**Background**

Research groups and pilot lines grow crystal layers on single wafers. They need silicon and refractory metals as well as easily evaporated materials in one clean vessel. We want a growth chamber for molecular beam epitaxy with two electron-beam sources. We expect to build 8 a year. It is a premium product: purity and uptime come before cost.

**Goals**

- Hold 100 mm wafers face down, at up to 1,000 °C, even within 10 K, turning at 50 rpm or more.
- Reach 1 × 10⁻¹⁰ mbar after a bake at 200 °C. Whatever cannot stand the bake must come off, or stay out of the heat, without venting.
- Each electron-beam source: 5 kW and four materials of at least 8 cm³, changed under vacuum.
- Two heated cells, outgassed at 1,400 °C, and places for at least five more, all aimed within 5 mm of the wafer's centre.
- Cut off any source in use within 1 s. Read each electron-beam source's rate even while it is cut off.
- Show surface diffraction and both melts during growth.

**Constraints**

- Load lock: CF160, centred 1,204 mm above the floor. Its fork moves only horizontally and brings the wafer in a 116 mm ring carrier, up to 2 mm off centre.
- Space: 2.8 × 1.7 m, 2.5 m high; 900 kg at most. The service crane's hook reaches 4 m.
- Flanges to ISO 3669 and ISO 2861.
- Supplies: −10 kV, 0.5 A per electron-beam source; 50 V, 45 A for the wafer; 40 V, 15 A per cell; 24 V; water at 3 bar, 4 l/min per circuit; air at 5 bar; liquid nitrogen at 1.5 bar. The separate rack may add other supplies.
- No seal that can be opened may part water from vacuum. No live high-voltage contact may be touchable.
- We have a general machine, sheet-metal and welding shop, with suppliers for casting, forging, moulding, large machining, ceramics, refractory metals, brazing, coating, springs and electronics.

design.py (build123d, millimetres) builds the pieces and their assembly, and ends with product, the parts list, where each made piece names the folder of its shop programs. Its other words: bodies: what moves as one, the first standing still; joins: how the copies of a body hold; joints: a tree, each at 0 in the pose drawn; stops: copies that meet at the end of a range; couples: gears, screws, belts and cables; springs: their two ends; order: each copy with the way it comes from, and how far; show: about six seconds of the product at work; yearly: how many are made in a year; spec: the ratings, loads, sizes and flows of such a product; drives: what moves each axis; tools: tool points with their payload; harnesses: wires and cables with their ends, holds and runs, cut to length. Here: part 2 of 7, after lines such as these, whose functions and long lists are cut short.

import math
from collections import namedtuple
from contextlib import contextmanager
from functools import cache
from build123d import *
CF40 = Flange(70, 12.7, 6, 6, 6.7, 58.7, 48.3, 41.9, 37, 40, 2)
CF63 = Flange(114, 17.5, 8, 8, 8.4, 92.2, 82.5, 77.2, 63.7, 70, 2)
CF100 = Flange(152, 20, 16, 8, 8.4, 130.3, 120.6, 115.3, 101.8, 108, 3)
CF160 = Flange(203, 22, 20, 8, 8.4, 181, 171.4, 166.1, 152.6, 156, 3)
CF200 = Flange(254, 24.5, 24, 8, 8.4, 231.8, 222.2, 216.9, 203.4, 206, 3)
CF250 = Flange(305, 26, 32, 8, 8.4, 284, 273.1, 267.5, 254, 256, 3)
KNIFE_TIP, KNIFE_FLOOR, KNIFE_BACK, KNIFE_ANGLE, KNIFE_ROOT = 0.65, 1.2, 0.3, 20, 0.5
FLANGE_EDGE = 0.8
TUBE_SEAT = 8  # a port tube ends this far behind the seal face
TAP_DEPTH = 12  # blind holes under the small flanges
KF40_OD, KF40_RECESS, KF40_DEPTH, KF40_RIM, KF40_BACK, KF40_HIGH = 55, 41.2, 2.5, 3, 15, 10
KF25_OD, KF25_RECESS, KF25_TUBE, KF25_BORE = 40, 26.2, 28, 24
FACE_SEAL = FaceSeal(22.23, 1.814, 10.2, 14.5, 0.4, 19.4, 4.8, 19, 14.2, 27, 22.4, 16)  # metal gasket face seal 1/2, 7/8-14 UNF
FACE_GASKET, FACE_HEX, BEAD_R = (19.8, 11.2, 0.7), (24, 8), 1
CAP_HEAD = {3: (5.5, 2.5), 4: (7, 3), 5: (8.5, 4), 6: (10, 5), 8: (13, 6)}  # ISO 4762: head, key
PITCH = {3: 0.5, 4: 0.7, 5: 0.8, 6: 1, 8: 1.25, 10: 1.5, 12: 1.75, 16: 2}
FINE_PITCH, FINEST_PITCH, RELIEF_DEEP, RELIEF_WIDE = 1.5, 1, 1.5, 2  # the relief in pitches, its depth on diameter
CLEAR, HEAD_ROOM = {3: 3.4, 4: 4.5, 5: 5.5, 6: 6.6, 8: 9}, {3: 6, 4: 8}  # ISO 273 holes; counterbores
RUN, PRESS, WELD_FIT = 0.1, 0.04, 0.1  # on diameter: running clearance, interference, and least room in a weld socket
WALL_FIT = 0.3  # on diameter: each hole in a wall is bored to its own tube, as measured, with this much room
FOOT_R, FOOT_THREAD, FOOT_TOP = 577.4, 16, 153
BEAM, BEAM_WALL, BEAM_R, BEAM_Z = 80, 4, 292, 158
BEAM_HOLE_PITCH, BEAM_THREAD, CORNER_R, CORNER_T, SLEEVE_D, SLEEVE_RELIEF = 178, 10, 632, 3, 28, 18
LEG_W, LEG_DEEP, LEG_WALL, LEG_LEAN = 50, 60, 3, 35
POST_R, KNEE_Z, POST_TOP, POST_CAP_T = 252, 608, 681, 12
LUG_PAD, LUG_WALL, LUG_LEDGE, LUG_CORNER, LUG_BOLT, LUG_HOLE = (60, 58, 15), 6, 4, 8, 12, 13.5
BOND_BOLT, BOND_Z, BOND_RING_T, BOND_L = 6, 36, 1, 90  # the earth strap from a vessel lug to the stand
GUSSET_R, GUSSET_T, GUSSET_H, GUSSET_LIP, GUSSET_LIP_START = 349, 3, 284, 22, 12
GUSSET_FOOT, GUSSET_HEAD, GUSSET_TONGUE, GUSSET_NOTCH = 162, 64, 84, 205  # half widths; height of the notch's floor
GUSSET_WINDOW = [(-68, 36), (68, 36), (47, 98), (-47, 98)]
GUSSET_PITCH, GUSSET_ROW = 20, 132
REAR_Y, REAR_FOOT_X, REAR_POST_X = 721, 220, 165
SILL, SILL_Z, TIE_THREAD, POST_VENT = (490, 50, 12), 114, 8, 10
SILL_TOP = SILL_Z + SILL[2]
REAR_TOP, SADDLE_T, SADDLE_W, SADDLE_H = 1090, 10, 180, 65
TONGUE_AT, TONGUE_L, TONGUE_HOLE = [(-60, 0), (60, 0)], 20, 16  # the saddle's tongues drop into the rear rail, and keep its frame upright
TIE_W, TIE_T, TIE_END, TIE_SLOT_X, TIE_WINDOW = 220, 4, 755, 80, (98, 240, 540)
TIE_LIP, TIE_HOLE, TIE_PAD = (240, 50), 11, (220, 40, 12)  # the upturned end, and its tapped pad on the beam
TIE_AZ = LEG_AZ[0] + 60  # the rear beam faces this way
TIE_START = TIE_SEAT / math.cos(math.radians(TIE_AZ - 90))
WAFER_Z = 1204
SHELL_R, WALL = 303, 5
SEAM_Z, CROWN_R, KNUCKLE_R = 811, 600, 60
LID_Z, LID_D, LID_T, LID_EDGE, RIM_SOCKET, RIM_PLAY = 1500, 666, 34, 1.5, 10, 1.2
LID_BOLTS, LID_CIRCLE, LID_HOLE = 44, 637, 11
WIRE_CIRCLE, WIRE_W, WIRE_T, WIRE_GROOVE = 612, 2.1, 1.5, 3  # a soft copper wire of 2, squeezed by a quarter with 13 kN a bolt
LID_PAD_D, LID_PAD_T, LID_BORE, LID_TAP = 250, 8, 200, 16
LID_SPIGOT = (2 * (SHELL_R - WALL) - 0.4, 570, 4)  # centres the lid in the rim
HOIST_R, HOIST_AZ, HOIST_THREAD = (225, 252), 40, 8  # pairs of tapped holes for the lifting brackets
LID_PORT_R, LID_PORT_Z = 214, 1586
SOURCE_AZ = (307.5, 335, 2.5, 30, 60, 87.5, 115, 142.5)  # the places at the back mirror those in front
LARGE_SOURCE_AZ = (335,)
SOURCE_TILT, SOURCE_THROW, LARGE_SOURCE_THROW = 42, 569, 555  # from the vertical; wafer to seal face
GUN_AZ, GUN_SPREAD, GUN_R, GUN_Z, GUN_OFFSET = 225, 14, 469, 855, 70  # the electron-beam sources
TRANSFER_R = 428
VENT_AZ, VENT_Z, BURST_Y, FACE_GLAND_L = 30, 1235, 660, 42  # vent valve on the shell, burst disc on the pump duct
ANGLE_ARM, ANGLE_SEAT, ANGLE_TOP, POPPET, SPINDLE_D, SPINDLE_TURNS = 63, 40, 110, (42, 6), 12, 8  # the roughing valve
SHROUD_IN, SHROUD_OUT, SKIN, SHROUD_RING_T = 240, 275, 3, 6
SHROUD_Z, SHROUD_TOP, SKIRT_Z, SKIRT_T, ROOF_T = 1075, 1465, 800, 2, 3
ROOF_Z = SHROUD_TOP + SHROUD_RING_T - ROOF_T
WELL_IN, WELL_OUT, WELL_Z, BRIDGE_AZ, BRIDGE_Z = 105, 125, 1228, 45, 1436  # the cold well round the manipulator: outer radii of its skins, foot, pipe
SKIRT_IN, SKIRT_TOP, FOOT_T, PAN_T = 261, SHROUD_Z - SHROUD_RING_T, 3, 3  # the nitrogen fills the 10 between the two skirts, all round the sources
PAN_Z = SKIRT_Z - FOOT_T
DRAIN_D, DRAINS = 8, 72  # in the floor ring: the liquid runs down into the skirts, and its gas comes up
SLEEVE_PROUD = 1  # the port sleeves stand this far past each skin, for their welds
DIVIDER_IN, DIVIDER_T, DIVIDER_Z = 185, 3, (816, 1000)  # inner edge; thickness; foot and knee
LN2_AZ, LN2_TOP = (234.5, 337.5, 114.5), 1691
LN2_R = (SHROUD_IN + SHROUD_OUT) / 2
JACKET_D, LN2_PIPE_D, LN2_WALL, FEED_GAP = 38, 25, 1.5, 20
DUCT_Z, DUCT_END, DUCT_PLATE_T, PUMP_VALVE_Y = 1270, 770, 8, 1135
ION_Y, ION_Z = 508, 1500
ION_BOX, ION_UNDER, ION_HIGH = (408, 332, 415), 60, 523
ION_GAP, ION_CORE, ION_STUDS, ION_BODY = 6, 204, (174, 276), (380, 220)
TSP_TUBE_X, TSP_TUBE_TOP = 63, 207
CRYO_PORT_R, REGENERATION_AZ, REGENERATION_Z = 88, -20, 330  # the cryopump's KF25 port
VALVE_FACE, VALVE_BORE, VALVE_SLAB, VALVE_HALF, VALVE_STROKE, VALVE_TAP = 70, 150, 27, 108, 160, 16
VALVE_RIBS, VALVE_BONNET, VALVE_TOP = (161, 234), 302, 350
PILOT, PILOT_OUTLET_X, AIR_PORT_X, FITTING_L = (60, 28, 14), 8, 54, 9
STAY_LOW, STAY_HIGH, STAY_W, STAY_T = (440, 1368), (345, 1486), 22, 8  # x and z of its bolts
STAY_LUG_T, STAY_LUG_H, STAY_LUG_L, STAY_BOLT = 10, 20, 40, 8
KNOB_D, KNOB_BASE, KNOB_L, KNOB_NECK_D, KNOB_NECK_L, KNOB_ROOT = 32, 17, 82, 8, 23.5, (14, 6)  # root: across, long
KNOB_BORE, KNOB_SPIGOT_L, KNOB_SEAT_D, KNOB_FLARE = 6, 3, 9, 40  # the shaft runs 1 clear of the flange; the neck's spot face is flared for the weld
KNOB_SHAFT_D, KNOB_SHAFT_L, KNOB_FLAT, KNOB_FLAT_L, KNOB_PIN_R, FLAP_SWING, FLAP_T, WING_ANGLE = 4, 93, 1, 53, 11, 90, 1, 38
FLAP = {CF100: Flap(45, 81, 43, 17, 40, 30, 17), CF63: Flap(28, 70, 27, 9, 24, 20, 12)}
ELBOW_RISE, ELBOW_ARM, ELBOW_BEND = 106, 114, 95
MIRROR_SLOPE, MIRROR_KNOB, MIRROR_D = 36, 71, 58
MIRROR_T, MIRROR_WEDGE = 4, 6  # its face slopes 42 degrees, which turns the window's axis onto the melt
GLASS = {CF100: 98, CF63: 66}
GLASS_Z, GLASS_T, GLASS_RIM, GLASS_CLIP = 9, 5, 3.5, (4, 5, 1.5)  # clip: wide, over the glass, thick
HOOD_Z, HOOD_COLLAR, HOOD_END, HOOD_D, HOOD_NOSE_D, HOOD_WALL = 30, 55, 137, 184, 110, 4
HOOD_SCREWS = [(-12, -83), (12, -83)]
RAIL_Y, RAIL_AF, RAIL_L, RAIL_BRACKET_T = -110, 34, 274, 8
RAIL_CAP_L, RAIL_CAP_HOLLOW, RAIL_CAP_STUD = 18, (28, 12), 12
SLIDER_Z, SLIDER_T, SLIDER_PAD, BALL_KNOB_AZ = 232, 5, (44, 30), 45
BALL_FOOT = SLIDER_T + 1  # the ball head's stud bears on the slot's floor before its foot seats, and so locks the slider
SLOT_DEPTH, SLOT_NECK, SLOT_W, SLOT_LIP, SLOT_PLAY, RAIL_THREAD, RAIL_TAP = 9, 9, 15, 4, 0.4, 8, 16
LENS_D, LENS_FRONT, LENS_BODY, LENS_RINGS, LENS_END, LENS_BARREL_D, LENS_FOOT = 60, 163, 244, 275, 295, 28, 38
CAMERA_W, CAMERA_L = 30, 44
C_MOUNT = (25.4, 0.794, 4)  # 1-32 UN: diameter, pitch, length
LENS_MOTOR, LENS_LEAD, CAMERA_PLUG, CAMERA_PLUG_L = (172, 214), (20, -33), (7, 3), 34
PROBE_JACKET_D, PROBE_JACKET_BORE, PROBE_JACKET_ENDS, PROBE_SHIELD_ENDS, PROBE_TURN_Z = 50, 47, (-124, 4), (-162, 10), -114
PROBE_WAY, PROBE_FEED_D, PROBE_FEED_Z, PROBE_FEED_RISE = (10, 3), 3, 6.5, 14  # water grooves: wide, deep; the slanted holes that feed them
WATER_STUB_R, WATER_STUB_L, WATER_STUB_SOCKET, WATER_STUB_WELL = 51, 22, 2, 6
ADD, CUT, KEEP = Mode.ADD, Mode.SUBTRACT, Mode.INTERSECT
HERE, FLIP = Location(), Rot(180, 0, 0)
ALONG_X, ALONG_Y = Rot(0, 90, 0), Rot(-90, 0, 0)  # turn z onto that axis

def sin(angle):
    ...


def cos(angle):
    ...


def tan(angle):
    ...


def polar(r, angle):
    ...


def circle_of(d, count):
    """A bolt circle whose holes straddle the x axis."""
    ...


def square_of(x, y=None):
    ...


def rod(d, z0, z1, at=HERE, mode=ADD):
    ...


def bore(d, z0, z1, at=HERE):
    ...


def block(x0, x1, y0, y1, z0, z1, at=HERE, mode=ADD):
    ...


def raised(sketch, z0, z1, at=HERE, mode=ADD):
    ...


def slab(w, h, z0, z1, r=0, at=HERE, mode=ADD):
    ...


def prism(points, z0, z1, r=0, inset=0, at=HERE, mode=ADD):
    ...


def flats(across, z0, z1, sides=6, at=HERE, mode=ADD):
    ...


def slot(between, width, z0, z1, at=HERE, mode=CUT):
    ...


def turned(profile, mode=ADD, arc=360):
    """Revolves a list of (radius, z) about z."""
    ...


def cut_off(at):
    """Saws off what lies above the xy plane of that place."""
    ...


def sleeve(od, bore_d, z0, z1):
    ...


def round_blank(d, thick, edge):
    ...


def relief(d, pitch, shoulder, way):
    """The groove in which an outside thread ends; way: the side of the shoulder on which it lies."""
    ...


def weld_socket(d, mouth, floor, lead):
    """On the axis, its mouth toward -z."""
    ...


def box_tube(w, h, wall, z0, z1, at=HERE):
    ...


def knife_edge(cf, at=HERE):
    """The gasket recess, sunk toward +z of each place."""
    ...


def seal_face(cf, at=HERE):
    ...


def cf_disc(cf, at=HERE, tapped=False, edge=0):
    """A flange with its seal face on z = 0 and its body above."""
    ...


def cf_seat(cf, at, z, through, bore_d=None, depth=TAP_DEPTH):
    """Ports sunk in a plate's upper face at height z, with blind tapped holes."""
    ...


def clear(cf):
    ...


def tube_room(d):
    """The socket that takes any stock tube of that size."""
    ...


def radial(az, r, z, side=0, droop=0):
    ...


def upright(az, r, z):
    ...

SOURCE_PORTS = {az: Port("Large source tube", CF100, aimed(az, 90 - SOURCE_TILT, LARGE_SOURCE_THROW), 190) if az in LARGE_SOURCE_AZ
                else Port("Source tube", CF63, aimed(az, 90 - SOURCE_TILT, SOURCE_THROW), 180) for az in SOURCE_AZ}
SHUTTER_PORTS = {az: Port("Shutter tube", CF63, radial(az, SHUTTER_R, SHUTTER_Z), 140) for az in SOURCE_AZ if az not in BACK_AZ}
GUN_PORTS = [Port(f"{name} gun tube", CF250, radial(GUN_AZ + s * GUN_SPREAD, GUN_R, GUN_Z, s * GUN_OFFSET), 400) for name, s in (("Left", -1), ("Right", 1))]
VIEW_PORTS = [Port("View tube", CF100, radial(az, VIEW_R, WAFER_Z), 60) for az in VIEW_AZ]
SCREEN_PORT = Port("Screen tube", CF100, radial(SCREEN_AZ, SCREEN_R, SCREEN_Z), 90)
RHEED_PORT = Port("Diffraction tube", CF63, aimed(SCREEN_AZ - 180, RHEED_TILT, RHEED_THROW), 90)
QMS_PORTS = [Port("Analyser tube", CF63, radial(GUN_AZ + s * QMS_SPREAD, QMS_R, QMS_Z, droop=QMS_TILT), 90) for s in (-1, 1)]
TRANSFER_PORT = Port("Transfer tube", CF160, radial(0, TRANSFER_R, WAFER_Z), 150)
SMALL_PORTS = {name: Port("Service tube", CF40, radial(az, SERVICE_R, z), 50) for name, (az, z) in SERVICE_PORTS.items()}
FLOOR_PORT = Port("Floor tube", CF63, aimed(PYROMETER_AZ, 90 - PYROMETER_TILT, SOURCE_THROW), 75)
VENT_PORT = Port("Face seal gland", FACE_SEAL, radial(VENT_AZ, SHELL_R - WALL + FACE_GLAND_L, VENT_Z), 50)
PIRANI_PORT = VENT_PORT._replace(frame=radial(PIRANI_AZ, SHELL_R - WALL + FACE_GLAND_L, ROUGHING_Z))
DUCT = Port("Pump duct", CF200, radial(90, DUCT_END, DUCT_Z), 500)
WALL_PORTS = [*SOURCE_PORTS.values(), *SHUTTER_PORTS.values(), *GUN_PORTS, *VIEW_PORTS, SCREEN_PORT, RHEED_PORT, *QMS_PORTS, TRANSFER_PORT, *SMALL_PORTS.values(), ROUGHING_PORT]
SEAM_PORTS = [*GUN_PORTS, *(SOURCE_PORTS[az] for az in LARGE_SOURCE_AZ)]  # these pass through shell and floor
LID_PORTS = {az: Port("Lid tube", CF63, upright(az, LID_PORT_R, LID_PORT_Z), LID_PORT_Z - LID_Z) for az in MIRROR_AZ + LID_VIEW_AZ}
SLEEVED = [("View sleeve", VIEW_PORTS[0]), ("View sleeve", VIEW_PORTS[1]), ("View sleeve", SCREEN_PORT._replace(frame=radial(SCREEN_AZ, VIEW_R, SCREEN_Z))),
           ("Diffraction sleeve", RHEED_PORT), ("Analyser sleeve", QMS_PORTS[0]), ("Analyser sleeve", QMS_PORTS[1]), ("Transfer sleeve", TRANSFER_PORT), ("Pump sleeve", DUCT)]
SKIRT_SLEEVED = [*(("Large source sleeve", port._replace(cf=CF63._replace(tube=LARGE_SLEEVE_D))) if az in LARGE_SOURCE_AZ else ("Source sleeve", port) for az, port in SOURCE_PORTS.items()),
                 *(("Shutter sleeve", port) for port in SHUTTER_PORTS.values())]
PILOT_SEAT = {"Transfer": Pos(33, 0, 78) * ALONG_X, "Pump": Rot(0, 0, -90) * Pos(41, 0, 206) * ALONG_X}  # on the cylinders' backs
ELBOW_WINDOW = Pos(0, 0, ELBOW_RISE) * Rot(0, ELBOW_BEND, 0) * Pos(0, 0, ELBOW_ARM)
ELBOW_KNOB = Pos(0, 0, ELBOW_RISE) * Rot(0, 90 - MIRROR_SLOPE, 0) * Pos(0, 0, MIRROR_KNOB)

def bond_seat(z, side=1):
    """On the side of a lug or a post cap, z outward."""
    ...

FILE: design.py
def make_gusset():
    """The web lies on z = 0, y up from the beams; both slanted edges are folded toward +z."""
    lean = math.degrees(math.atan2(GUSSET_FOOT - GUSSET_HEAD, GUSSET_H))
    edge, t = GUSSET_H / cos(lean), GUSSET_T
    half = [(GUSSET_TONGUE, 2 - BEAM), (GUSSET_TONGUE, 0), (GUSSET_FOOT, 0), (GUSSET_HEAD, GUSSET_H), ((LEG_W + WELD_FIT) / 2, GUSSET_H), ((LEG_W + WELD_FIT) / 2, GUSSET_NOTCH)]
    with BuildSketch() as fold:
        with Locations((0, 2 * t)):
            Circle(2 * t)
            Circle(t, mode=CUT)
        Rectangle(2 * t, 2 * t, align=Align.MIN, mode=KEEP)
        with Locations((t, 2 * t)):
            Rectangle(t, GUSSET_LIP - 2 * t, align=Align.MIN)
    with BuildPart() as gusset:
        raised(fold.sketch, -edge, -GUSSET_LIP_START, Pos(GUSSET_FOOT, 0) * Rot(0, 0, lean) * Rot(90, 0, 0))
        mirror(about=Plane.YZ)
        prism(half + [(-x, y) for x, y in half[::-1]], 0, t)
        prism(GUSSET_WINDOW, 0, t, 5, mode=CUT)
        grid = [(i, j) for i in range(-4, 5) for j in range(3) if j < 2 or abs(i) == 4]
        bore(8, 0, t, [(i * GUSSET_PITCH, GUSSET_ROW - j * GUSSET_PITCH) for i, j in grid])
        bore(9, 0, t, [Pos(0, 6) * p for p in square_of(60, 30)])
    return gusset.part


def make_rear_sill():
    with BuildPart() as sill:
        slab(*SILL[:2], 0, SILL[2], 3)
        bore(FOOT_THREAD, 0, SILL[2], [(s * REAR_FOOT_X, 0) for s in (-1, 1)])
        bore(TIE_THREAD, 0, SILL[2], [(s * TIE_SLOT_X, 0) for s in (-1, 1)])
        bore(POST_VENT, 0, SILL[2], [(s * REAR_POST_X, 0) for s in (-1, 1)])
    return sill.part


def make_rear_post():
    with BuildPart() as post:
        box_tube(LEG_DEEP, LEG_W, LEG_WALL, 0, REAR_TOP - SILL_TOP)
    return post.part


def make_rear_rail():
    with BuildPart() as rail:
        box_tube(LEG_W, LEG_W, LEG_WALL, -REAR_POST_X - LEG_DEEP / 2, REAR_POST_X + LEG_DEEP / 2, ALONG_X)
        bore(TONGUE_HOLE, 0, LEG_W, TONGUE_AT)
    return rail.part


def make_duct_saddle():
    with BuildPart() as saddle:
        block(-SADDLE_W / 2, SADDLE_W / 2, 0, SADDLE_H, -SADDLE_T / 2, SADDLE_T / 2)
        block(-SADDLE_T / 2, SADDLE_T / 2, -TONGUE_L, 0, -SADDLE_T / 2, SADDLE_T / 2, TONGUE_AT)
        bore(CF200.tube, -SADDLE_T, SADDLE_T, (0, DUCT_Z - REAR_TOP - LEG_W))
    return saddle.part


def tie_holes():
    """Along the tie plate's upturned end, where they meet the rear beam's holes."""
    offside = TIE_START * sin(TIE_AZ - 90)
    return [-offside, BEAM_HOLE_PITCH - offside]


def pad_holes():
    return [(s * BEAM_HOLE_PITCH / 2, 0) for s in (-1, 1)]


def make_tie_pad():
    with BuildPart() as pad:
        slab(*TIE_PAD[:2], -TIE_PAD[2], 0, 4)
        bore(BEAM_THREAD, -TIE_PAD[2], 0, pad_holes())
    return pad.part


def make_tie_plate():
    """Lies on z = 0; its upturned end bears on the rear beam, which crosses the origin askew."""
    t, rise, skew = TIE_T, BEAM_Z - SILL_TOP, Rot(0, 0, TIE_AZ - 90)
    left, right = -TIE_LIP[0] / 2, TIE_LIP[0] / 2
    with BuildPart() as plate:
        bend = skew * Pos(0, 2 * t, 2 * t) * ALONG_X
        rod(4 * t, left, right, bend)
        bore(2 * t, left, right, bend)
        block(left, right, 0, 2 * t, 0, 2 * t, skew, KEEP)
        block(left, right, 0, t, 2 * t, TIE_LIP[1], skew)
        block(left, right, 2 * t, 30, 0, t, skew)
        prism([(-TIE_W / 2, -10), (TIE_W / 2, 48), (TIE_W / 2, TIE_END - TIE_START), (-TIE_W / 2, TIE_END - TIE_START)], 0, t)
        fillet(plate.edges().filter_by(Axis.Z).group_by(Axis.Y)[-1], 12)
        bore(TIE_HOLE, 0, t, [skew * Pos(x, 0, rise) * ALONG_Y for x in tie_holes()])
        slab(*TIE_WINDOW[:2], 0, t, 30, (0, TIE_WINDOW[2] - TIE_START), CUT)
        slot(16, CLEAR[TIE_THREAD], 0, t, [(s * TIE_SLOT_X, REAR_Y - TIE_START) for s in (-1, 1)])
    return plate.part


# ======== Vessel
@cache
def vessel_form(inset, height):
    """The torispherical floor and the barrel over it as a solid, from the seam at z = 0."""
    hub = SHELL_R - KNUCKLE_R
    angle = math.degrees(math.asin(hub / (CROWN_R - KNUCKLE_R)))
    centre, crown, knuckle = (CROWN_R - KNUCKLE_R) * cos(angle), CROWN_R - inset, KNUCKLE_R - inset
    with BuildPart() as form:
        with BuildSketch(Plane.XZ):
            with BuildLine():
                CenterArc((0, centre), crown, -90, angle)
                CenterArc((hub, 0), knuckle, angle - 90, 90 - angle)
                Polyline((hub + knuckle, 0), *([(hub + knuckle, height)] if height else []), (0, height), (0, centre - crown))
            make_face()
        revolve(axis=Axis.Z)
    return form.part


def port_holes(ports, z, deeper=0):
    """Bores for these ports in a piece whose origin lies on the vessel's axis at height z."""
    for port in ports:
        bore(port.cf.tube + WALL_FIT, -port.depth - deeper, 0, Pos(0, 0, -z) * port.frame)


def make_shell():
    with BuildPart() as shell:
        add(sleeve(2 * SHELL_R, 2 * (SHELL_R - WALL), 0, LID_Z - LID_T + RIM_SOCKET - SEAM_Z))
        port_holes(WALL_PORTS + [DUCT, VENT_PORT, PIRANI_PORT], SEAM_Z)
    return shell.part


def make_dished_floor():
    with BuildPart() as dish:
        add(vessel_form(0, 0))
        add(vessel_form(WALL, 0), mode=CUT)
        port_holes(SEAM_PORTS + [FLOOR_PORT], SEAM_Z)
    return dish.part


def make_rim_flange():
    with BuildPart() as rim:
        rod(LID_D, -LID_T, 0)
        chamfer(rim.edges().filter_by(GeomType.CIRCLE), LID_EDGE)
        bore(2 * (SHELL_R - WALL), -LID_T, 0)
        weld_socket(2 * SHELL_R + RIM_PLAY, -LID_T, RIM_SOCKET - LID_T, LID_EDGE)
        add(sleeve(WIRE_CIRCLE + WIRE_GROOVE, WIRE_CIRCLE - WIRE_GROOVE, -WIRE_T, 0), mode=CUT)
        bore(LID_HOLE, -LID_T, 0, circle_of(LID_CIRCLE, LID_BOLTS))
    return rim.part


def make_wire_seal():
    return sleeve(WIRE_CIRCLE + WIRE_W, WIRE_CIRCLE - WIRE_W, -WIRE_T, 0)


def make_vessel_lug():
    long, wide, thick = LUG_PAD
    high = SEAM_Z - POST_TOP
    with BuildPart() as lug:
        slab(long, wide, 0, thick, 4)
        slab(long - 2 * LUG_LEDGE, wide - 2 * LUG_LEDGE, thick, high, 3)
        slab(long, wide - 2 * (LUG_LEDGE + LUG_WALL), thick, high, LUG_CORNER, (LUG_LEDGE + LUG_WALL, 0), CUT)
        add(Pos(-POST_R, 0, high) * Rot(0, 0, 90) * vessel_form(0, 10), mode=CUT)
        bore(LUG_HOLE, 0, thick)
        bore(BOND_BOLT, -LEG_W, 0, bond_seat(BOND_Z))
    return lug.part


def trim_to_wall(port):
    add(port.frame.inverse() * Pos(0, 0, SEAM_Z) * Rot(0, 0, 165) * vessel_form(WALL, LID_Z - SEAM_Z), mode=CUT)


def port_tube(port):
    """Ends flush with the inside of the wall, where it is welded."""
    with BuildPart() as tube:
        add(sleeve(port.cf.tube, clear(port.cf), -port.depth, -TUBE_SEAT))
        trim_to_wall(port)
    return tube.part


def make_source_tube():
    return port_tube(SOURCE_PORTS[SOURCE_AZ[0]])


def make_large_source_tube():
    return port_tube(SOURCE_PORTS[LARGE_SOURCE_AZ[0]])


def make_shutter_tube():
    return port_tube(SHUTTER_PORTS[SOURCE_AZ[0]])


def make_left_gun_tube():
    return port_tube(GUN_PORTS[0])


def make_right_gun_tube():
    return port_tube(GUN_PORTS[1])


def make_view_tube():
    return port_tube(VIEW_PORTS[0])


def make_screen_tube():
    return port_tube(SCREEN_PORT)


def make_diffraction_tube():
    return port_tube(RHEED_PORT)


def make_analyser_tube():
    return port_tube(QMS_PORTS[1])


def make_transfer_tube():
    return port_tube(TRANSFER_PORT)


def make_service_tube():
    return port_tube(SMALL_PORTS["Ion gauge"])


def make_floor_tube():
    return port_tube(FLOOR_PORT)


def make_lid_tube():
    return sleeve(CF63.tube, clear(CF63), LID_Z - LID_PORT_Z, -TUBE_SEAT)


def make_face_seal_gland():
    """Face seal 1/2 male, welded into the wall; the top of its bead lies on z = 0."""
    seal = FACE_SEAL
    with BuildPart() as gland:
        rod(seal.tube, -FACE_GLAND_L, -seal.male)
        flats(FACE_HEX[0], -seal.male - FACE_HEX[1], -seal.male, at=Rot(0, 0, 30))
        turned([(0, -seal.male), (seal.thread / 2, -seal.male), (seal.thread / 2, -seal.nose_l - 1), (seal.nose / 2, -seal.nose_l), (seal.nose / 2, -seal.proud), (0, -seal.proud)])
        relief(seal.thread, seal.pitch, -seal.male, 1)
        with Locations((0, 0, -BEAD_R)):
            Torus(seal.bead / 2, BEAD_R)
        bore(seal.bore, -FACE_GLAND_L, 0)
    return gland.part


def weld_flange(cf, tapped=False):
    """Seal face up on z = 0, with a socket for its tube behind."""
    with BuildPart() as flange:
        cf_disc(cf, FLIP, tapped, FLANGE_EDGE)
        bore(clear(cf), -cf.thick, 0)
        weld_socket(tube_room(cf.tube), -cf.thick, -TUBE_SEAT, FLANGE_EDGE)
    return flange.part


def make_tapped_flange_cf40():
    return weld_flange(CF40, tapped=True)


def make_flange_cf63():
    return weld_flange(CF63)


def make_tapped_flange_cf63():
    return weld_flange(CF63, tapped=True)


def make_flange_cf100():
    return weld_flange(CF100)


def make_tapped_flange_cf100():
    return weld_flange(CF100, tapped=True)


def make_flange_cf160():
    return weld_flange(CF160)


def make_tapped_flange_cf250():
    return weld_flange(CF250, tapped=True)


def hoist_holes():
    return [polar(r, HOIST_AZ + 90 * k) for k in range(4) for r in HOIST_R]


def make_lid():
    with BuildPart() as lid:
        add(round_blank(LID_D, LID_T, LID_EDGE))
        rod(LID_PAD_D, LID_T, LID_T + LID_PAD_T)
        add(sleeve(*LID_SPIGOT[:2], -LID_SPIGOT[2], 0))
        cf_seat(CF200, HERE, LID_T + LID_PAD_T, LID_T + LID_PAD_T, LID_BORE, LID_TAP)
        bore(LID_HOLE, 0, LID_T, circle_of(LID_CIRCLE, LID_BOLTS))
        bore(CF63.tube + WALL_FIT, 0, LID_T, [polar(LID_PORT_R, az) for az in LID_PORTS])
        bore(JACKET_D + WALL_FIT, 0, LID_T, [polar(LN2_R, az) for az in LN2_AZ])
        bore(HOIST_THREAD, LID_T - LID_TAP, LID_T, hoist_holes())
    return lid.part


def make_stay_lug():
    """Its origin is the bolt's place, on the face that the stay lies on."""
    with BuildPart() as lug:
        block(-STAY_LUG_L, STAY_LUG_H / 2, -STAY_LUG_T, 0, -STAY_LUG_H / 2, STAY_LUG_H / 2)
        bore(LID_D, -STAY_LUG_H, STAY_LUG_H, (-STAY_HIGH[0], -VALVE_HALF))
        bore(STAY_BOLT, -STAY_LUG_T, 0, ALONG_Y)
    return lug.part


def make_valve_stay():
    length = math.dist(STAY_LOW, STAY_HIGH)
    with BuildPart() as stay:
        slot(length, STAY_W, 0, STAY_T, (length / 2, 0), ADD)
        bore(CLEAR[STAY_BOLT], 0, STAY_T, [(0, 0), (length, 0)])
    return stay.part


# ======== Cryoshroud
def shroud_skin(radius):
    with BuildPart() as skin:
        add(sleeve(2 * radius, 2 * (radius - SKIN), 0, SHROUD_TOP - SHROUD_Z))
        port_holes([port for _, port in SLEEVED], SHROUD_Z, 90)
    return skin.part


def bridge_hole(z):
    """For the pipe to the cold well, in a skin that stands at height z."""
    bore(JACKET_D + WALL_FIT, 0, SHROUD_OUT, radial(BRIDGE_AZ, 0, BRIDGE_Z - z))


def make_inner_skin():
    with BuildPart() as skin:
        add(shroud_skin(SHROUD_IN + SKIN))
        bridge_hole(SHROUD_Z)
    return skin.part


def make_outer_skin():
    return shroud_skin(SHROUD_OUT)


def make_shroud_floor_ring():
    with BuildPart() as ring:
        add(sleeve(2 * SHROUD_OUT, 2 * SHROUD_IN, -SHROUD_RING_T, 0))
        bore(DRAIN_D, -SHROUD_RING_T, 0, circle_of(SKIRT_IN + SHROUD_OUT, DRAINS))
    return ring.part


def make_shroud_top_ring():
    with BuildPart() as ring:
        add(sleeve(2 * SHROUD_OUT, 2 * SHROUD_IN, 0, SHROUD_RING_T))
        bore(LN2_PIPE_D + WALL_FIT, 0, SHROUD_RING_T, [polar(LN2_R, az) for az in LN2_AZ])
    return ring.part


def make_shroud_roof():
    with BuildPart() as roof:
        add(sleeve(2 * SHROUD_IN - WELD_FIT, 2 * WELL_IN + 2 * WELD_FIT, 0, ROOF_T))
        bore(CF63.tube, 0, ROOF_T, [polar(LID_PORT_R, az) for az in LID_PORTS])
    return roof.part


def skirt(radius):
    with BuildPart() as skin:
        add(sleeve(2 * radius, 2 * (radius - SKIRT_T), 0, SKIRT_TOP - SKIRT_Z))
        port_holes([port for _, port in SKIRT_SLEEVED], SKIRT_Z, 60)
        port_holes(GUN_PORTS, SKIRT_Z)
    return skin.part


def make_shroud_skirt():
    return skirt(SHROUD_OUT)


def make_inner_skirt():
    return skirt(SKIRT_IN + SKIRT_T)


def skirt_band(z0, z1):
    """What closes the room between the skirts stands a little past both."""
    return sleeve(2 * (SHROUD_OUT + SLEEVE_PROUD), 2 * (SKIRT_IN - SLEEVE_PROUD), z0, z1)


def source_sleeve(port):
    """Its outer end is upright."""
    throw = math.dist(port.frame.position, (0, 0, WAFER_Z))
    with BuildPart() as liner:
        add(sleeve(port.cf.tube, clear(port.cf), -port.depth - 90, 0))
        cut_off(Pos(0, 0, (SHROUD_OUT + SLEEVE_PROUD) / sin(SOURCE_TILT) - throw) * Rot(SOURCE_TILT - 90, 0, 0))
        bore(2 * (SKIRT_IN - SLEEVE_PROUD), SKIRT_Z, WAFER_Z, port.frame.inverse() * Rot(0, 0, GUN_AZ))
    return liner.part


def make_source_sleeve():
    return source_sleeve(dict(SKIRT_SLEEVED)["Source sleeve"])


def make_large_source_sleeve():
    return source_sleeve(dict(SKIRT_SLEEVED)["Large source sleeve"])


def skirt_sleeve(port):
    with BuildPart() as liner:
        add(Rot(0, 0, -90) * sleeve(port.cf.tube, clear(port.cf), -port.depth - 60, 0))
        add(port.frame.inverse() * Rot(0, 0, BRIDGE_AZ) * skirt_band(SKIRT_Z, SKIRT_TOP), mode=KEEP)
    return liner.part


def make_shutter_sleeve():
    return skirt_sleeve(SHUTTER_PORTS[SOURCE_AZ[0]])


def gun_arch(port):
    """A strip, rolled to the port's size."""
    back = skirt_sleeve(port).faces().sort_by(SortBy.AREA)[-1]
    with BuildPart() as arch:
        thicken(back, amount=-port.cf.wall)
    return arch.part


def make_left_gun_arch():
    return gun_arch(GUN_PORTS[0])


def make_right_gun_arch():
    return gun_arch(GUN_PORTS[1])


def skirt_feet():
    """The ring under both skirts, which the electron-beam sources part in two; the short piece first."""
    half = math.sqrt((clear(CF250) / 2) ** 2 - (GUN_Z - SKIRT_Z) ** 2) - SLEEVE_PROUD
    with BuildPart() as ring:
        add(skirt_band(-FOOT_T, 0))
        block(-half, half, -half, half, -GUN_R, 0, [Pos(0, 0, -SKIRT_Z) * port.frame for port in GUN_PORTS], CUT)
    return [Part([foot]) for foot in ring.solids().sort_by(SortBy.VOLUME)]


def make_short_skirt_foot():
    return skirt_feet()[0]


def make_long_skirt_foot():
    return skirt_feet()[1]


def make_shroud_pan():
    """Copper, so that the skirts' foot cools it to its middle; it catches the flakes, and the pyrometer looks through it."""
    with BuildPart() as pan:
        add(vessel_form(SHELL_R - SHROUD_OUT, 0))
        add(vessel_form(SHELL_R - SHROUD_OUT + PAN_T, 0), mode=CUT)
        port_holes([*GUN_PORTS, FLOOR_PORT], PAN_Z, 10)
    return pan.part


def make_well_inner_skin():
    return sleeve(2 * WELL_IN, 2 * (WELL_IN - SKIRT_T), 0, ROOF_Z + ROOF_T - WELL_Z)


def make_well_outer_skin():
    with BuildPart() as skin:
        add(sleeve(2 * WELL_OUT, 2 * (WELL_OUT - SKIRT_T), 0, ROOF_Z - WELL_Z))
        bridge_hole(WELL_Z)
    return skin.part


def make_well_foot():
    return sleeve(2 * WELL_OUT, 2 * (WELL_IN - SKIRT_T), -ROOF_T, 0)


def make_well_bridge():
    """Liquid runs into the well along its bottom, and the gas goes back along its top."""
    return sleeve(JACKET_D, JACKET_D - 2 * LN2_WALL, WELL_OUT - SKIRT_T - 2 * SLEEVE_PROUD, SHROUD_IN + SKIN + SLEEVE_PROUD)


def make_source_divider():
    """Stands between two cells, so that neither heats or coats the other; x is the radius, y the height."""
    wall, (foot, knee), top = SKIRT_IN, DIVIDER_Z, SKIRT_TOP
    with BuildPart() as divider:
        prism([(wall - 30, foot), (wall, foot), (wall, top), (DIVIDER_IN, top), (DIVIDER_IN, knee)], -DIVIDER_T / 2, DIVIDER_T / 2, 5)
    return divider.part


def shroud_sleeve(port):
    with BuildPart() as liner:
        add(sleeve(port.cf.tube, clear(port.cf), -port.depth - 90, 0))
        add(port.frame.inverse() * Rot(0, 0, GUN_AZ) * sleeve(2 * (SHROUD_OUT + SLEEVE_PROUD), 2 * (SHROUD_IN - SLEEVE_PROUD), SHROUD_Z, SHROUD_TOP), mode=KEEP)
    return liner.part


def make_view_sleeve():
    return shroud_sleeve(VIEW_PORTS[0])


def make_diffraction_sleeve():
    return shroud_sleeve(RHEED_PORT)


def make_analyser_sleeve():
    return shroud_sleeve(QMS_PORTS[0])


def make_transfer_sleeve():
    return shroud_sleeve(TRANSFER_PORT)


def make_pump_sleeve():
    return shroud_sleeve(DUCT)


def make_nitrogen_feed():
    return sleeve(LN2_PIPE_D, LN2_PIPE_D - 2 * LN2_WALL, SHROUD_Z + FEED_GAP - LN2_TOP, -KF40_DEPTH)


def make_nitrogen_vent():
    return sleeve(LN2_PIPE_D, LN2_PIPE_D - 2 * LN2_WALL, SHROUD_TOP - LN2_TOP, -KF40_DEPTH)


def make_nitrogen_jacket():
    return sleeve(JACKET_D, JACKET_D - 2 * LN2_WALL, LID_Z - LN2_TOP, -KF40_HIGH)


def kf_flange(od, recess, tube, hole):
    """Face up on z = 0."""
    back = KF40_RIM + (od - tube) / 2 * tan(KF40_BACK)
    with BuildPart() as flange:
        turned([(0, -KF40_HIGH), (tube / 2, -KF40_HIGH), (tube / 2, -back), (od / 2, -KF40_RIM), (od / 2, 0), (0, 0)])
        bore(recess, -KF40_DEPTH, 0)
        bore(hole, -KF40_HIGH, 0)
    return flange.part


def make_nitrogen_flange():
    return kf_flange(KF40_OD, KF40_RECESS, JACKET_D, LN2_PIPE_D + WALL_FIT)


# ======== Pump line and gate valves
def make_pump_duct():
    with BuildPart() as duct:
        add(sleeve(CF200.tube, clear(CF200), -DUCT.depth, 0))
        trim_to_wall(DUCT)
        bore(CF160.tube + WALL_FIT, 0, CF200.tube, Pos(0, 0, ION_Y - DUCT_END) * ALONG_Y)
        bore(FACE_SEAL.tube + WELD_FIT, 0, CF200.tube, Pos(0, 0, BURST_Y - DUCT_END) * ALONG_Y)
    return duct.part


def make_duct_branch():
    with BuildPart() as branch:
        add(sleeve(CF160.tube, clear(CF160), DUCT_Z - ION_Z, -TUBE_SEAT))
        bore(clear(CF200), -CF200.tube, CF200.tube, Pos(0, 0, DUCT_Z - ION_Z) * ALONG_Y)
    return branch.part


def make_duct_plate():
    return sleeve(CF200.tube, CF160.tube + WALL_FIT, 0, DUCT_PLATE_T)


def make_duct_tail():
    return sleeve(CF160.tube, clear(CF160), 0, PUMP_VALVE_Y - TUBE_SEAT - DUCT_END)


def make_ion_pump():
    wide, deep, high = ION_BOX
    top = ION_UNDER + high
    with BuildPart() as pump:
        cf_disc(CF160, tapped=True)
        rod(CF160.tube, CF160.thick, ION_UNDER)
        slab(*ION_BODY, ION_UNDER, top - 1)
        slab(wide, deep, top - 1, top)
        rod(CF160.tube, top, ION_HIGH - CF160.thick)
        cf_disc(CF160, Pos(0, 0, ION_HIGH) * FLIP)
        rod(14, top, top + 18, square_of(*ION_STUDS))  # lifting bosses
        hv = radial(45, CF160.tube / 2, (CF160.thick + ION_UNDER) / 2)
        rod(24, -5, 55, hv)  # the 7 kV socket
        bore(16, 35, 55, hv)
        rod(2.4, 35, 48, hv)
        bore(clear(CF160), 0, ION_HIGH)
    return pump.part


def make_ion_pump_magnets():
    wide, deep, high = ION_BOX
    middle = ION_UNDER + high / 2
    with BuildPart() as yoke:
        slab(wide, deep, ION_UNDER, ION_UNDER + high - 1)
        slab(*ION_BODY, ION_UNDER, ION_UNDER + high, mode=CUT)
        block(ION_CORE / 2, wide, -deep, deep, middle - ION_GAP / 2, middle + ION_GAP / 2, [HERE, Rot(0, 0, 180)], CUT)
    return yoke.part


def make_sublimator_shroud():
    tubes = [(s * TSP_TUBE_X, 0) for s in (-1, 1)]
    with BuildPart() as shroud:
        cf_disc(CF160)
        rod(JACKET_D, CF160.thick, TSP_TUBE_TOP - KF40_HIGH, tubes)
        add([Pos(*p, TSP_TUBE_TOP) * make_nitrogen_flange() for p in tubes])
        rod(16, -40, KNIFE_FLOOR, tubes)
        add(sleeve(140, 100, -340, -40))
        bore(LN2_PIPE_D, CF160.thick, TSP_TUBE_TOP, tubes)
        cf_seat(CF40, HERE, CF160.thick, CF160.thick)
    return shroud.part


def make_sublimator():
    with BuildPart() as cartridge:
        cf_disc(CF40)
        rod(38, CF40.thick, 20)
        rod(46, 20, 42)
        bore(42, 30, 42)
        rod(5, 30, 40, circle_of(20, 4))
        rod(28, -300, KNIFE_FLOOR)
    return cartridge.part


def make_valve_body():
    """Bore along z from one seal face, the bonnet toward +y."""
    middle, half = VALVE_FACE / 2, CF160.od / 2
    up = Pos(0, 0, middle) * ALONG_Y
    with BuildPart() as body:
        turned([(0, 0), (half, 0), (half, 14), (half + 3, middle - VALVE_SLAB / 2), (half + 3, middle + VALVE_SLAB / 2), (half, VALVE_FACE - 14), (half, VALVE_FACE), (0, VALVE_FACE)])
        slab(2 * half, VALVE_SLAB, 0, VALVE_BONNET, 3, up)
        for y in VALVE_RIBS:
            slab(2 * VALVE_HALF, VALVE_FACE - 6, y, y + 6, at=up)
        webs = [Pos(s * 88, 0) * up for s in (-1, 1)]
        slab(6, VALVE_FACE - 6, VALVE_RIBS[1], VALVE_BONNET, at=webs)
        bore(10, -half, half, [Pos(0, 274, middle + s * 23) * ALONG_X for s in (-1, 1)])
        slab(2 * VALVE_HALF, VALVE_FACE - 2, VALVE_BONNET, VALVE_BONNET + 12, 4, up)
        slab(2 * VALVE_HALF - 4, VALVE_FACE - 6, VALVE_BONNET + 12, VALVE_BONNET + 14, 4, up)
        slab(2 * VALVE_HALF, VALVE_FACE - 2, VALVE_BONNET + 14, VALVE_BONNET + 26, 4, up)
        bore(13, VALVE_BONNET + 23, VALVE_BONNET + 26, [up * p for x in (120, 190) for p in square_of(x, 44)])
        rod(50, VALVE_BONNET + 26, VALVE_TOP - 10, up)
        slab(74, 72, VALVE_TOP - 10, VALVE_TOP, 14, up)
        stay = Pos(0, STAY_LOW[1] - WAFER_Z, STAY_LOW[0] - TRANSFER_R) * ALONG_X
        rod(24, VALVE_HALF - VALVE_TAP, VALVE_HALF, stay)
        bore(8, VALVE_HALF - VALVE_TAP + 2, VALVE_HALF, stay)
        bore(VALVE_BORE, 0, VALVE_FACE)
        slot(VALVE_STROKE, VALVE_BORE + 10 + RUN, middle - 8, middle + 8, Pos(0, VALVE_STROKE / 2) * Rot(0, 0, 90))
        bore(12 + RUN, 0, VALVE_TOP, up)
        for face in (HERE, Pos(0, 0, VALVE_FACE) * FLIP):
            knife_edge(CF160, face)
            bore(CF160.bolt, 0, VALVE_TAP, [face * p for p in circle_of(CF160.circle, CF160.bolts)])
    return body.part


def make_valve_gate():  # without its seal, locking links, bellows and piston
    with BuildPart() as gate:
        rod(VALVE_BORE + 10, VALVE_FACE / 2 - 8, VALVE_FACE / 2 + 8 - RUN)
        rod(12, 0, VALVE_BONNET + 20, Pos(0, 0, VALVE_FACE / 2) * ALONG_Y)
    return gate.part

def push_in_fittings(z, at):
    """For hose of 6."""
    rod(12, z - 1, z + FITTING_L, at)
    bore(6, z + 1, z + FITTING_L, at)


def pilot_valve(seat):
    """The solenoid valve that comes on a gate valve's cylinder, and the cylinder's two air ports."""
    long, wide, high = PILOT
    across = seat * Pos(0, 0, high / 2) * ALONG_Y
    push_in_fittings(0, [seat * Pos(s * AIR_PORT_X, 0) for s in (-1, 1)])
    slab(long, wide, 0, high, 2, seat)
    push_in_fittings(high, [seat * Pos(s * PILOT_OUTLET_X, 0) for s in (-1, 1)])
    push_in_fittings(wide / 2, across)  # supply
    rod(8, -wide / 2 - 10, 0, across)  # the coil's M8 socket


def make_transfer_actuator():
    with BuildPart() as cylinder:
        slab(76, 74, 0, 14, 16)
        slab(66, 64, 14, 144, 17)
        fillet(cylinder.faces().sort_by(Axis.Z)[-1].edges(), 3)
        bore(12 + RUN, 0, 138)
        slot(24, 18, 144, 156, Rot(0, 0, 30), ADD)  # position switches
        rod(15, 144, 170, (-14, -9))
        pilot_valve(PILOT_SEAT["Transfer"])
    return cylinder.part


def make_pump_actuator():
    with BuildPart() as cylinder:
        rod(60, 0, 90)
        slab(108, 82, 90, 322, 6)
        bore(12, 100, 316, square_of(88, 84))
        rod(12, 322, 326, square_of(88, 66))
        block(54, 65, -22, 22, 150, 254)  # position switches
        pilot_valve(PILOT_SEAT["Pump"])
        bore(12 + RUN, 0, 138)
    return cylinder.part


def make_cryopump():
    with BuildPart() as pump:
        cf_disc(CF160)
        turned([(0, CF160.thick), (78, CF160.thick), (78, 70), (125, 70), (132, 78), (132, 230), (110, 255), (45, 265), (45, 340), (0, 340)])
        slab(110, 130, 340, 440, 14)  # cold head
        rod(22, 440, 470, [(-28, 25), (28, 25)])  # helium couplings
        rod(26, 440, 458, (0, -30))  # the cold head's socket
        regeneration, relief_valve = (upright(az, CRYO_PORT_R, 0) for az in (REGENERATION_AZ, 180 - REGENERATION_AZ))
        rod(KF25_TUBE, 250, REGENERATION_Z - KF40_HIGH, regeneration)
        slab(40, 40, 270, 310, 6, regeneration)  # its all-metal valve
        flats(17, 0, 45, at=regeneration * Pos(0, 0, 290) * ALONG_X)
        add(regeneration * Pos(0, 0, REGENERATION_Z) * kf_flange(KF25_OD, KF25_RECESS, KF25_TUBE, KF25_BORE))
        bore(KF25_BORE, 300, REGENERATION_Z, regeneration)
        flats(24, 250, 295, at=relief_valve)
        bore(clear(CF160), 0, 200)
    return pump.part


def roughing_outlet():
    return Pos(-ANGLE_ARM, 0, ANGLE_ARM) * Rot(0, -90, 0)


def spindle_nut():
    """The ends of the thread in the roughing valve's bonnet; the open poppet lies against its foot."""
    return ANGLE_SEAT + POPPET[1] + SPINDLE_TURNS * FINE_PITCH, ANGLE_TOP


def make_roughing_valve_body():
    with BuildPart() as body:
        cf_disc(CF40)
        rod(JACKET_D, CF40.thick, ANGLE_SEAT)
        rod(52, ANGLE_SEAT - 2, ANGLE_TOP)
        rod(JACKET_D, -ANGLE_ARM, -KF40_HIGH, roughing_outlet())
        add(roughing_outlet() * kf_flange(KF40_OD, KF40_RECESS, JACKET_D, 35))
        bore(35, -ANGLE_ARM, 0, roughing_outlet())
        bore(35, 0, ANGLE_SEAT)
        bore(48, ANGLE_SEAT, ANGLE_TOP - 20)
        rod(20, *spindle_nut())
        bore(SPINDLE_D, *spindle_nut())
    return body.part


def make_roughing_valve_spindle():  # without its bellows
    wheel = ANGLE_TOP + 4
    with BuildPart() as spindle:
        rod(POPPET[0], ANGLE_SEAT, ANGLE_SEAT + POPPET[1])
        rod(SPINDLE_D, ANGLE_SEAT, wheel)
        flats(50, wheel, wheel + 14, 8)
    return spindle.part


# ======== Windows, flaps and mirrors
def make_window_frame(cf):
    with BuildPart() as frame:
        cf_disc(cf)
        chamfer(frame.faces().sort_by(Axis.Z)[-1].outer_wire().edges(), 1)
        bore(GLASS[cf] - 4, 0, GLASS_Z)
        bore(GLASS[cf], GLASS_Z, cf.thick)
        bore(GLASS[cf] + 2 * GLASS_RIM, GLASS_Z + GLASS_T + 1, cf.thick)  # the sealing sleeve's rim
        wide, over, thick = GLASS_CLIP
        block(-wide / 2, wide / 2, GLASS[cf] / 2 - over, cf.circle / 2, cf.thick, cf.thick + thick, both_sides())
        rod(CAP_HEAD[3][0], cf.thick, cf.thick + 2 * thick, both_sides(Pos(0, cf.circle / 2)))  # the clips' screws
    return frame.part


def make_window_glass(cf):
    with BuildPart() as glass:
        rod(GLASS[cf], GLASS_Z, GLASS_Z + GLASS_T)
    return glass.part


def knob_place(cf):
    """Where the knob stands on a flap flange, whose origin is its middle."""
    return Pos(FLAP[cf].knob, FLAP[cf].rise) * ALONG_X


def flap_flange(cf):
    with BuildPart() as flange:
        cf_disc(cf, Pos(0, 0, -cf.thick / 2), edge=FLANGE_EDGE)
        seal_face(cf, Pos(0, 0, cf.thick / 2) * FLIP)
        bore(clear(cf), -cf.thick, cf.thick)
        with Locations(knob_place(cf) * Pos(0, 0, -KNOB_NECK_L / 2)):
            Cone(KNOB_SEAT_D / 2, KNOB_SEAT_D / 2 + KNOB_NECK_L * tan(KNOB_FLARE), KNOB_NECK_L, mode=CUT)
        bore(KNOB_BORE, -KNOB_SHAFT_L - 2, 0, knob_place(cf))
    return flange.part


def make_flap_flange_cf100():
    return flap_flange(CF100)


def make_flap_flange_cf63():
    return flap_flange(CF63)


def flap_outlines(cf):
    """Half the back, and a wing from the end of its bend."""
    rise, _, half, back, root, wing, tip = FLAP[cf]
    return [(0, -half), (7, -half), (back, -root), (back, root), (7, rise + 2), (0, rise + 2)], [(0, -root), (wing, -tip), (wing, tip), (0, root)]


def flap(cf):
    """Its wings are folded toward the glass, so that it opens flat against the tube's wall and leaves the whole view free."""
    (back, wing), root, bend = flap_outlines(cf), FLAP[cf].root, Pos(FLAP[cf].back, 0, 2 * FLAP_T)
    with BuildPart() as blade:
        with BuildSketch(Plane.YZ.offset(FLAP[cf].back)):
            Rectangle(2 * root, FLAP_T, align=(Align.CENTER, Align.MIN))
        revolve(axis=Axis(bend.position, DOWN), revolution_arc=WING_ANGLE)
        prism(back, 0, FLAP_T)
        prism(wing, 0, FLAP_T, at=bend * Rot(0, -WING_ANGLE, 0) * Pos(0, 0, -2 * FLAP_T))
        mirror(about=Plane.YZ)
    return blade.part


def make_flap_cf100():
    return flap(CF100)


def make_flap_cf63():
    return flap(CF63)


def make_knob_base():
    with BuildPart() as base:
        turned([(0, -KNOB_NECK_L), (KNOB_NECK_D / 2, -KNOB_NECK_L), (KNOB_NECK_D / 2, -KNOB_ROOT[1]), (KNOB_ROOT[0] / 2, 0), (0, 0)])
        rod(KNOB_BORE - WELD_FIT, -KNOB_NECK_L - KNOB_SPIGOT_L, 0)
        rod(KNOB_D, 0, KNOB_BASE)
        bore(KNOB_SHAFT_D + RUN, -KNOB_NECK_L - KNOB_SPIGOT_L, KNOB_BASE)
        turned([(KNOB_PIN_R - 1.55, KNOB_BASE - 4), (KNOB_PIN_R + 1.55, KNOB_BASE - 4), (KNOB_PIN_R + 1.55, KNOB_BASE), (KNOB_PIN_R - 1.55, KNOB_BASE)], CUT, FLAP_SWING)
        slab(3.4, 3.05, KNOB_BASE - 4, KNOB_BASE, at=[Rot(0, 0, a) * Pos(KNOB_PIN_R, 0) for a in (0, FLAP_SWING)], mode=CUT)
    return base.part


def make_knob():  # one piece with its shaft, without the magnets and the vacuum wall between them
    with BuildPart() as knob:
        rod(KNOB_D, KNOB_BASE + 8, KNOB_L)
        chamfer(knob.edges().filter_by(GeomType.CIRCLE), 1.5)
        rod(KNOB_D - 2, KNOB_BASE + RUN, KNOB_BASE + 8)
        bore(5, 11, KNOB_D, [Pos(0, 0, KNOB_BASE + 4) * Rot(0, 0, 30 + 60 * k) * ALONG_X for k in range(6)])
        rod(5, KNOB_L, KNOB_L + 9)  # brake screw
        bore(3, KNOB_L - 2, KNOB_L, circle_of(2 * KNOB_PIN_R, 3))  # sockets of the end plate's screws
        rod(3, KNOB_BASE - 3, KNOB_BASE + 1, (KNOB_PIN_R, 0))  # stop pin
        rod(KNOB_SHAFT_D, -KNOB_SHAFT_L, KNOB_BASE + 1)
        block(KNOB_FLAT, KNOB_SHAFT_D, -KNOB_SHAFT_D, KNOB_SHAFT_D, -KNOB_SHAFT_L, KNOB_FLAT_L - KNOB_SHAFT_L, mode=CUT)
    return knob.part


def make_elbow_riser():
    with BuildPart() as riser:
        add(sleeve(CF63.tube, clear(CF63), TUBE_SEAT, ELBOW_RISE + CF63.tube))
        cut_off(Pos(0, 0, ELBOW_RISE) * Rot(0, ELBOW_BEND / 2, 0))
    return riser.part


def make_elbow_arm():
    with BuildPart() as arm:
        add(sleeve(CF63.tube, clear(CF63), -ELBOW_ARM - CF63.tube, -TUBE_SEAT))
        cut_off(Pos(0, 0, -ELBOW_ARM) * Rot(0, 180 - ELBOW_BEND / 2, 0))
        bore(KNOB_NECK_D, -MIRROR_KNOB, 0, ELBOW_WINDOW.inverse() * ELBOW_KNOB)
    return arm.part


def make_mirror():
    with BuildPart() as disc:
        rod(MIRROR_D, 0, 2 * MIRROR_T)
        cut_off(Pos(0, 0, MIRROR_T) * Rot(0, -MIRROR_WEDGE, 0))
    return disc.part


# ======== Diffraction camera
def make_camera_hood():
    seat, nose = CF100.od / 2 + RUN, HOOD_NOSE_D / 2
    with BuildPart() as hood:
        turned([(seat, HOOD_Z), (HOOD_D / 2, HOOD_Z), (HOOD_D / 2, HOOD_COLLAR - 6), (HOOD_D / 2 - 8, HOOD_COLLAR), (nose, HOOD_END), (LENS_D / 2, HOOD_END),
                (LENS_D / 2, HOOD_END - HOOD_WALL), (nose - HOOD_WALL, HOOD_END - HOOD_WALL), (seat, HOOD_COLLAR)])
        bore(4, HOOD_Z, HOOD_Z + TAP_DEPTH, HOOD_SCREWS)
        bore(6, -HOOD_D / 4, 1, hood_set_screws())
    return hood.part


def hood_set_screws():
    return [Pos(0, 0, HOOD_Z + 5) * Rot(0, 0, az) * ALONG_X * Pos(0, 0, CF100.od / 2 + 16) for az in (30, 150)]


def make_rail_bracket():
    with BuildPart() as bracket:
        prism([(-13, RAIL_Y - RAIL_AF / 2), (13, RAIL_Y - RAIL_AF / 2), (40, -68), (-40, -68)], -RAIL_BRACKET_T, 0, 3)
        bore(CF100.od + 2, -RAIL_BRACKET_T, 0)
        bore(CLEAR[4], -RAIL_BRACKET_T, 0, HOOD_SCREWS)
        bore(CLEAR[RAIL_THREAD], -RAIL_BRACKET_T, 0, (0, RAIL_Y))
    return bracket.part


def make_camera_rail():
    top = RAIL_AF / 2
    with BuildPart() as rail:
        flats(RAIL_AF, 0, RAIL_L, 8)
        block(-SLOT_NECK / 2, SLOT_NECK / 2, top - SLOT_DEPTH, top, 0, RAIL_L, mode=CUT)
        block(-SLOT_W / 2, SLOT_W / 2, top - SLOT_DEPTH, top - SLOT_LIP, 0, RAIL_L, mode=CUT)
        slab(3, 6, 0, RAIL_L, at=[(-top, 0), (top, 0)], mode=CUT)
        bore(RAIL_THREAD, 0, RAIL_TAP, [HERE, Pos(0, 0, RAIL_L) * FLIP])
    return rail.part


def make_rail_cap():
    """Closes the slot, so that the camera cannot slide off."""
    with BuildPart() as cap:
        rod(RAIL_AF, 0, RAIL_CAP_L)
        rod(RAIL_THREAD, -RAIL_CAP_STUD, 0)
        relief(RAIL_THREAD, PITCH[RAIL_THREAD], 0, -1)
        bore(RAIL_CAP_HOLLOW[0], RAIL_CAP_L - RAIL_CAP_HOLLOW[1], RAIL_CAP_L)
    return cap.part


def make_rail_slider():
    """Its T foot hangs under y = 0, the rail's top."""
    wide, long = SLIDER_PAD
    with BuildPart() as slider:
        slab(wide, long, 0, SLIDER_T, 3, ALONG_Y)
        slab(SLOT_NECK - SLOT_PLAY, long, -SLOT_LIP, 0, at=ALONG_Y)
        slab(SLOT_W - SLOT_PLAY, long, 1 - SLOT_DEPTH, -SLOT_LIP, at=ALONG_Y)
        bore(6, -SLOT_DEPTH, SLIDER_T, ALONG_Y)
    return slider.part


def ball_head_height():
    return -LENS_FOOT - RAIL_Y - RAIL_AF / 2 - BALL_FOOT


def make_ball_head():
    high = ball_head_height()
    with BuildPart() as head:
        turned([(0, 0), (12, 0), (12, 34), (8, 37), (15, 39), (15, high), (0, high)])
        rod(12, -22, 0, Pos(0, 0, 25) * ALONG_X)
        rod(6, -BALL_FOOT - SLOT_DEPTH, high + 6)
    return head.part


def make_lens():
    with BuildPart() as lens:
        rod(LENS_D, LENS_FRONT, LENS_BODY)
        chamfer(lens.faces().sort_by(Axis.Z)[-1].edges(), 4)
        add(sleeve(LENS_D - 1, LENS_D - 9, HOOD_END - HOOD_WALL, LENS_FRONT))
        rod(LENS_BARREL_D, LENS_BODY, LENS_END)
        rod(C_MOUNT[0], LENS_END, LENS_END + C_MOUNT[2])
        block(-12, 12, -LENS_FOOT, -24, LENS_MOTOR[1], LENS_BODY)
        slab(50, 22, *LENS_MOTOR, 4, (0, 11 - LENS_FOOT))  # zoom and iris motors
        bore(6, -LENS_FOOT, 8 - LENS_FOOT, Pos(0, 0, SLIDER_Z) * ALONG_Y)
    return lens.part


def make_lens_mount():
    with BuildPart() as mount:
        rod(33, LENS_BODY, LENS_RINGS)
        for z in (LENS_BODY + 5, LENS_RINGS - 10):
            rod(36, z, z + 6)
        bore(LENS_BARREL_D, LENS_BODY, LENS_RINGS)
    return mount.part


def make_camera():
    back = LENS_END + CAMERA_L
    with BuildPart() as camera:
        slab(CAMERA_W, CAMERA_W, LENS_END, back, 2)
        bore(C_MOUNT[0], LENS_END, LENS_END + 2 * C_MOUNT[2])
        slab(CAMERA_W - 1, CAMERA_W - 1, back, back + 2, 2)
        rod(10, back, back + 12, (-6, -3))
        slab(9, 11, back, back + CAMERA_PLUG_L, 3, CAMERA_PLUG)
    return camera.part


# ======== Analysers, gauges and the diffraction gun
def water_stubs():
    return [Pos(0, s * WATER_STUB_R, CF63.thick) for s in (-1, 1)]


def probe_feeds():
    """Where the slanted holes leave the shield's socket, z along them."""
    return [Rot(0, 0, az) * Pos(0, PROBE_JACKET_BORE / 2, PROBE_FEED_Z) * Rot(PROBE_FEED_RISE - 90, 0, 0) for az in (0, 180)]


def probe_feed_length():
    return (WATER_STUB_R - PROBE_JACKET_BORE / 2) / cos(PROBE_FEED_RISE)
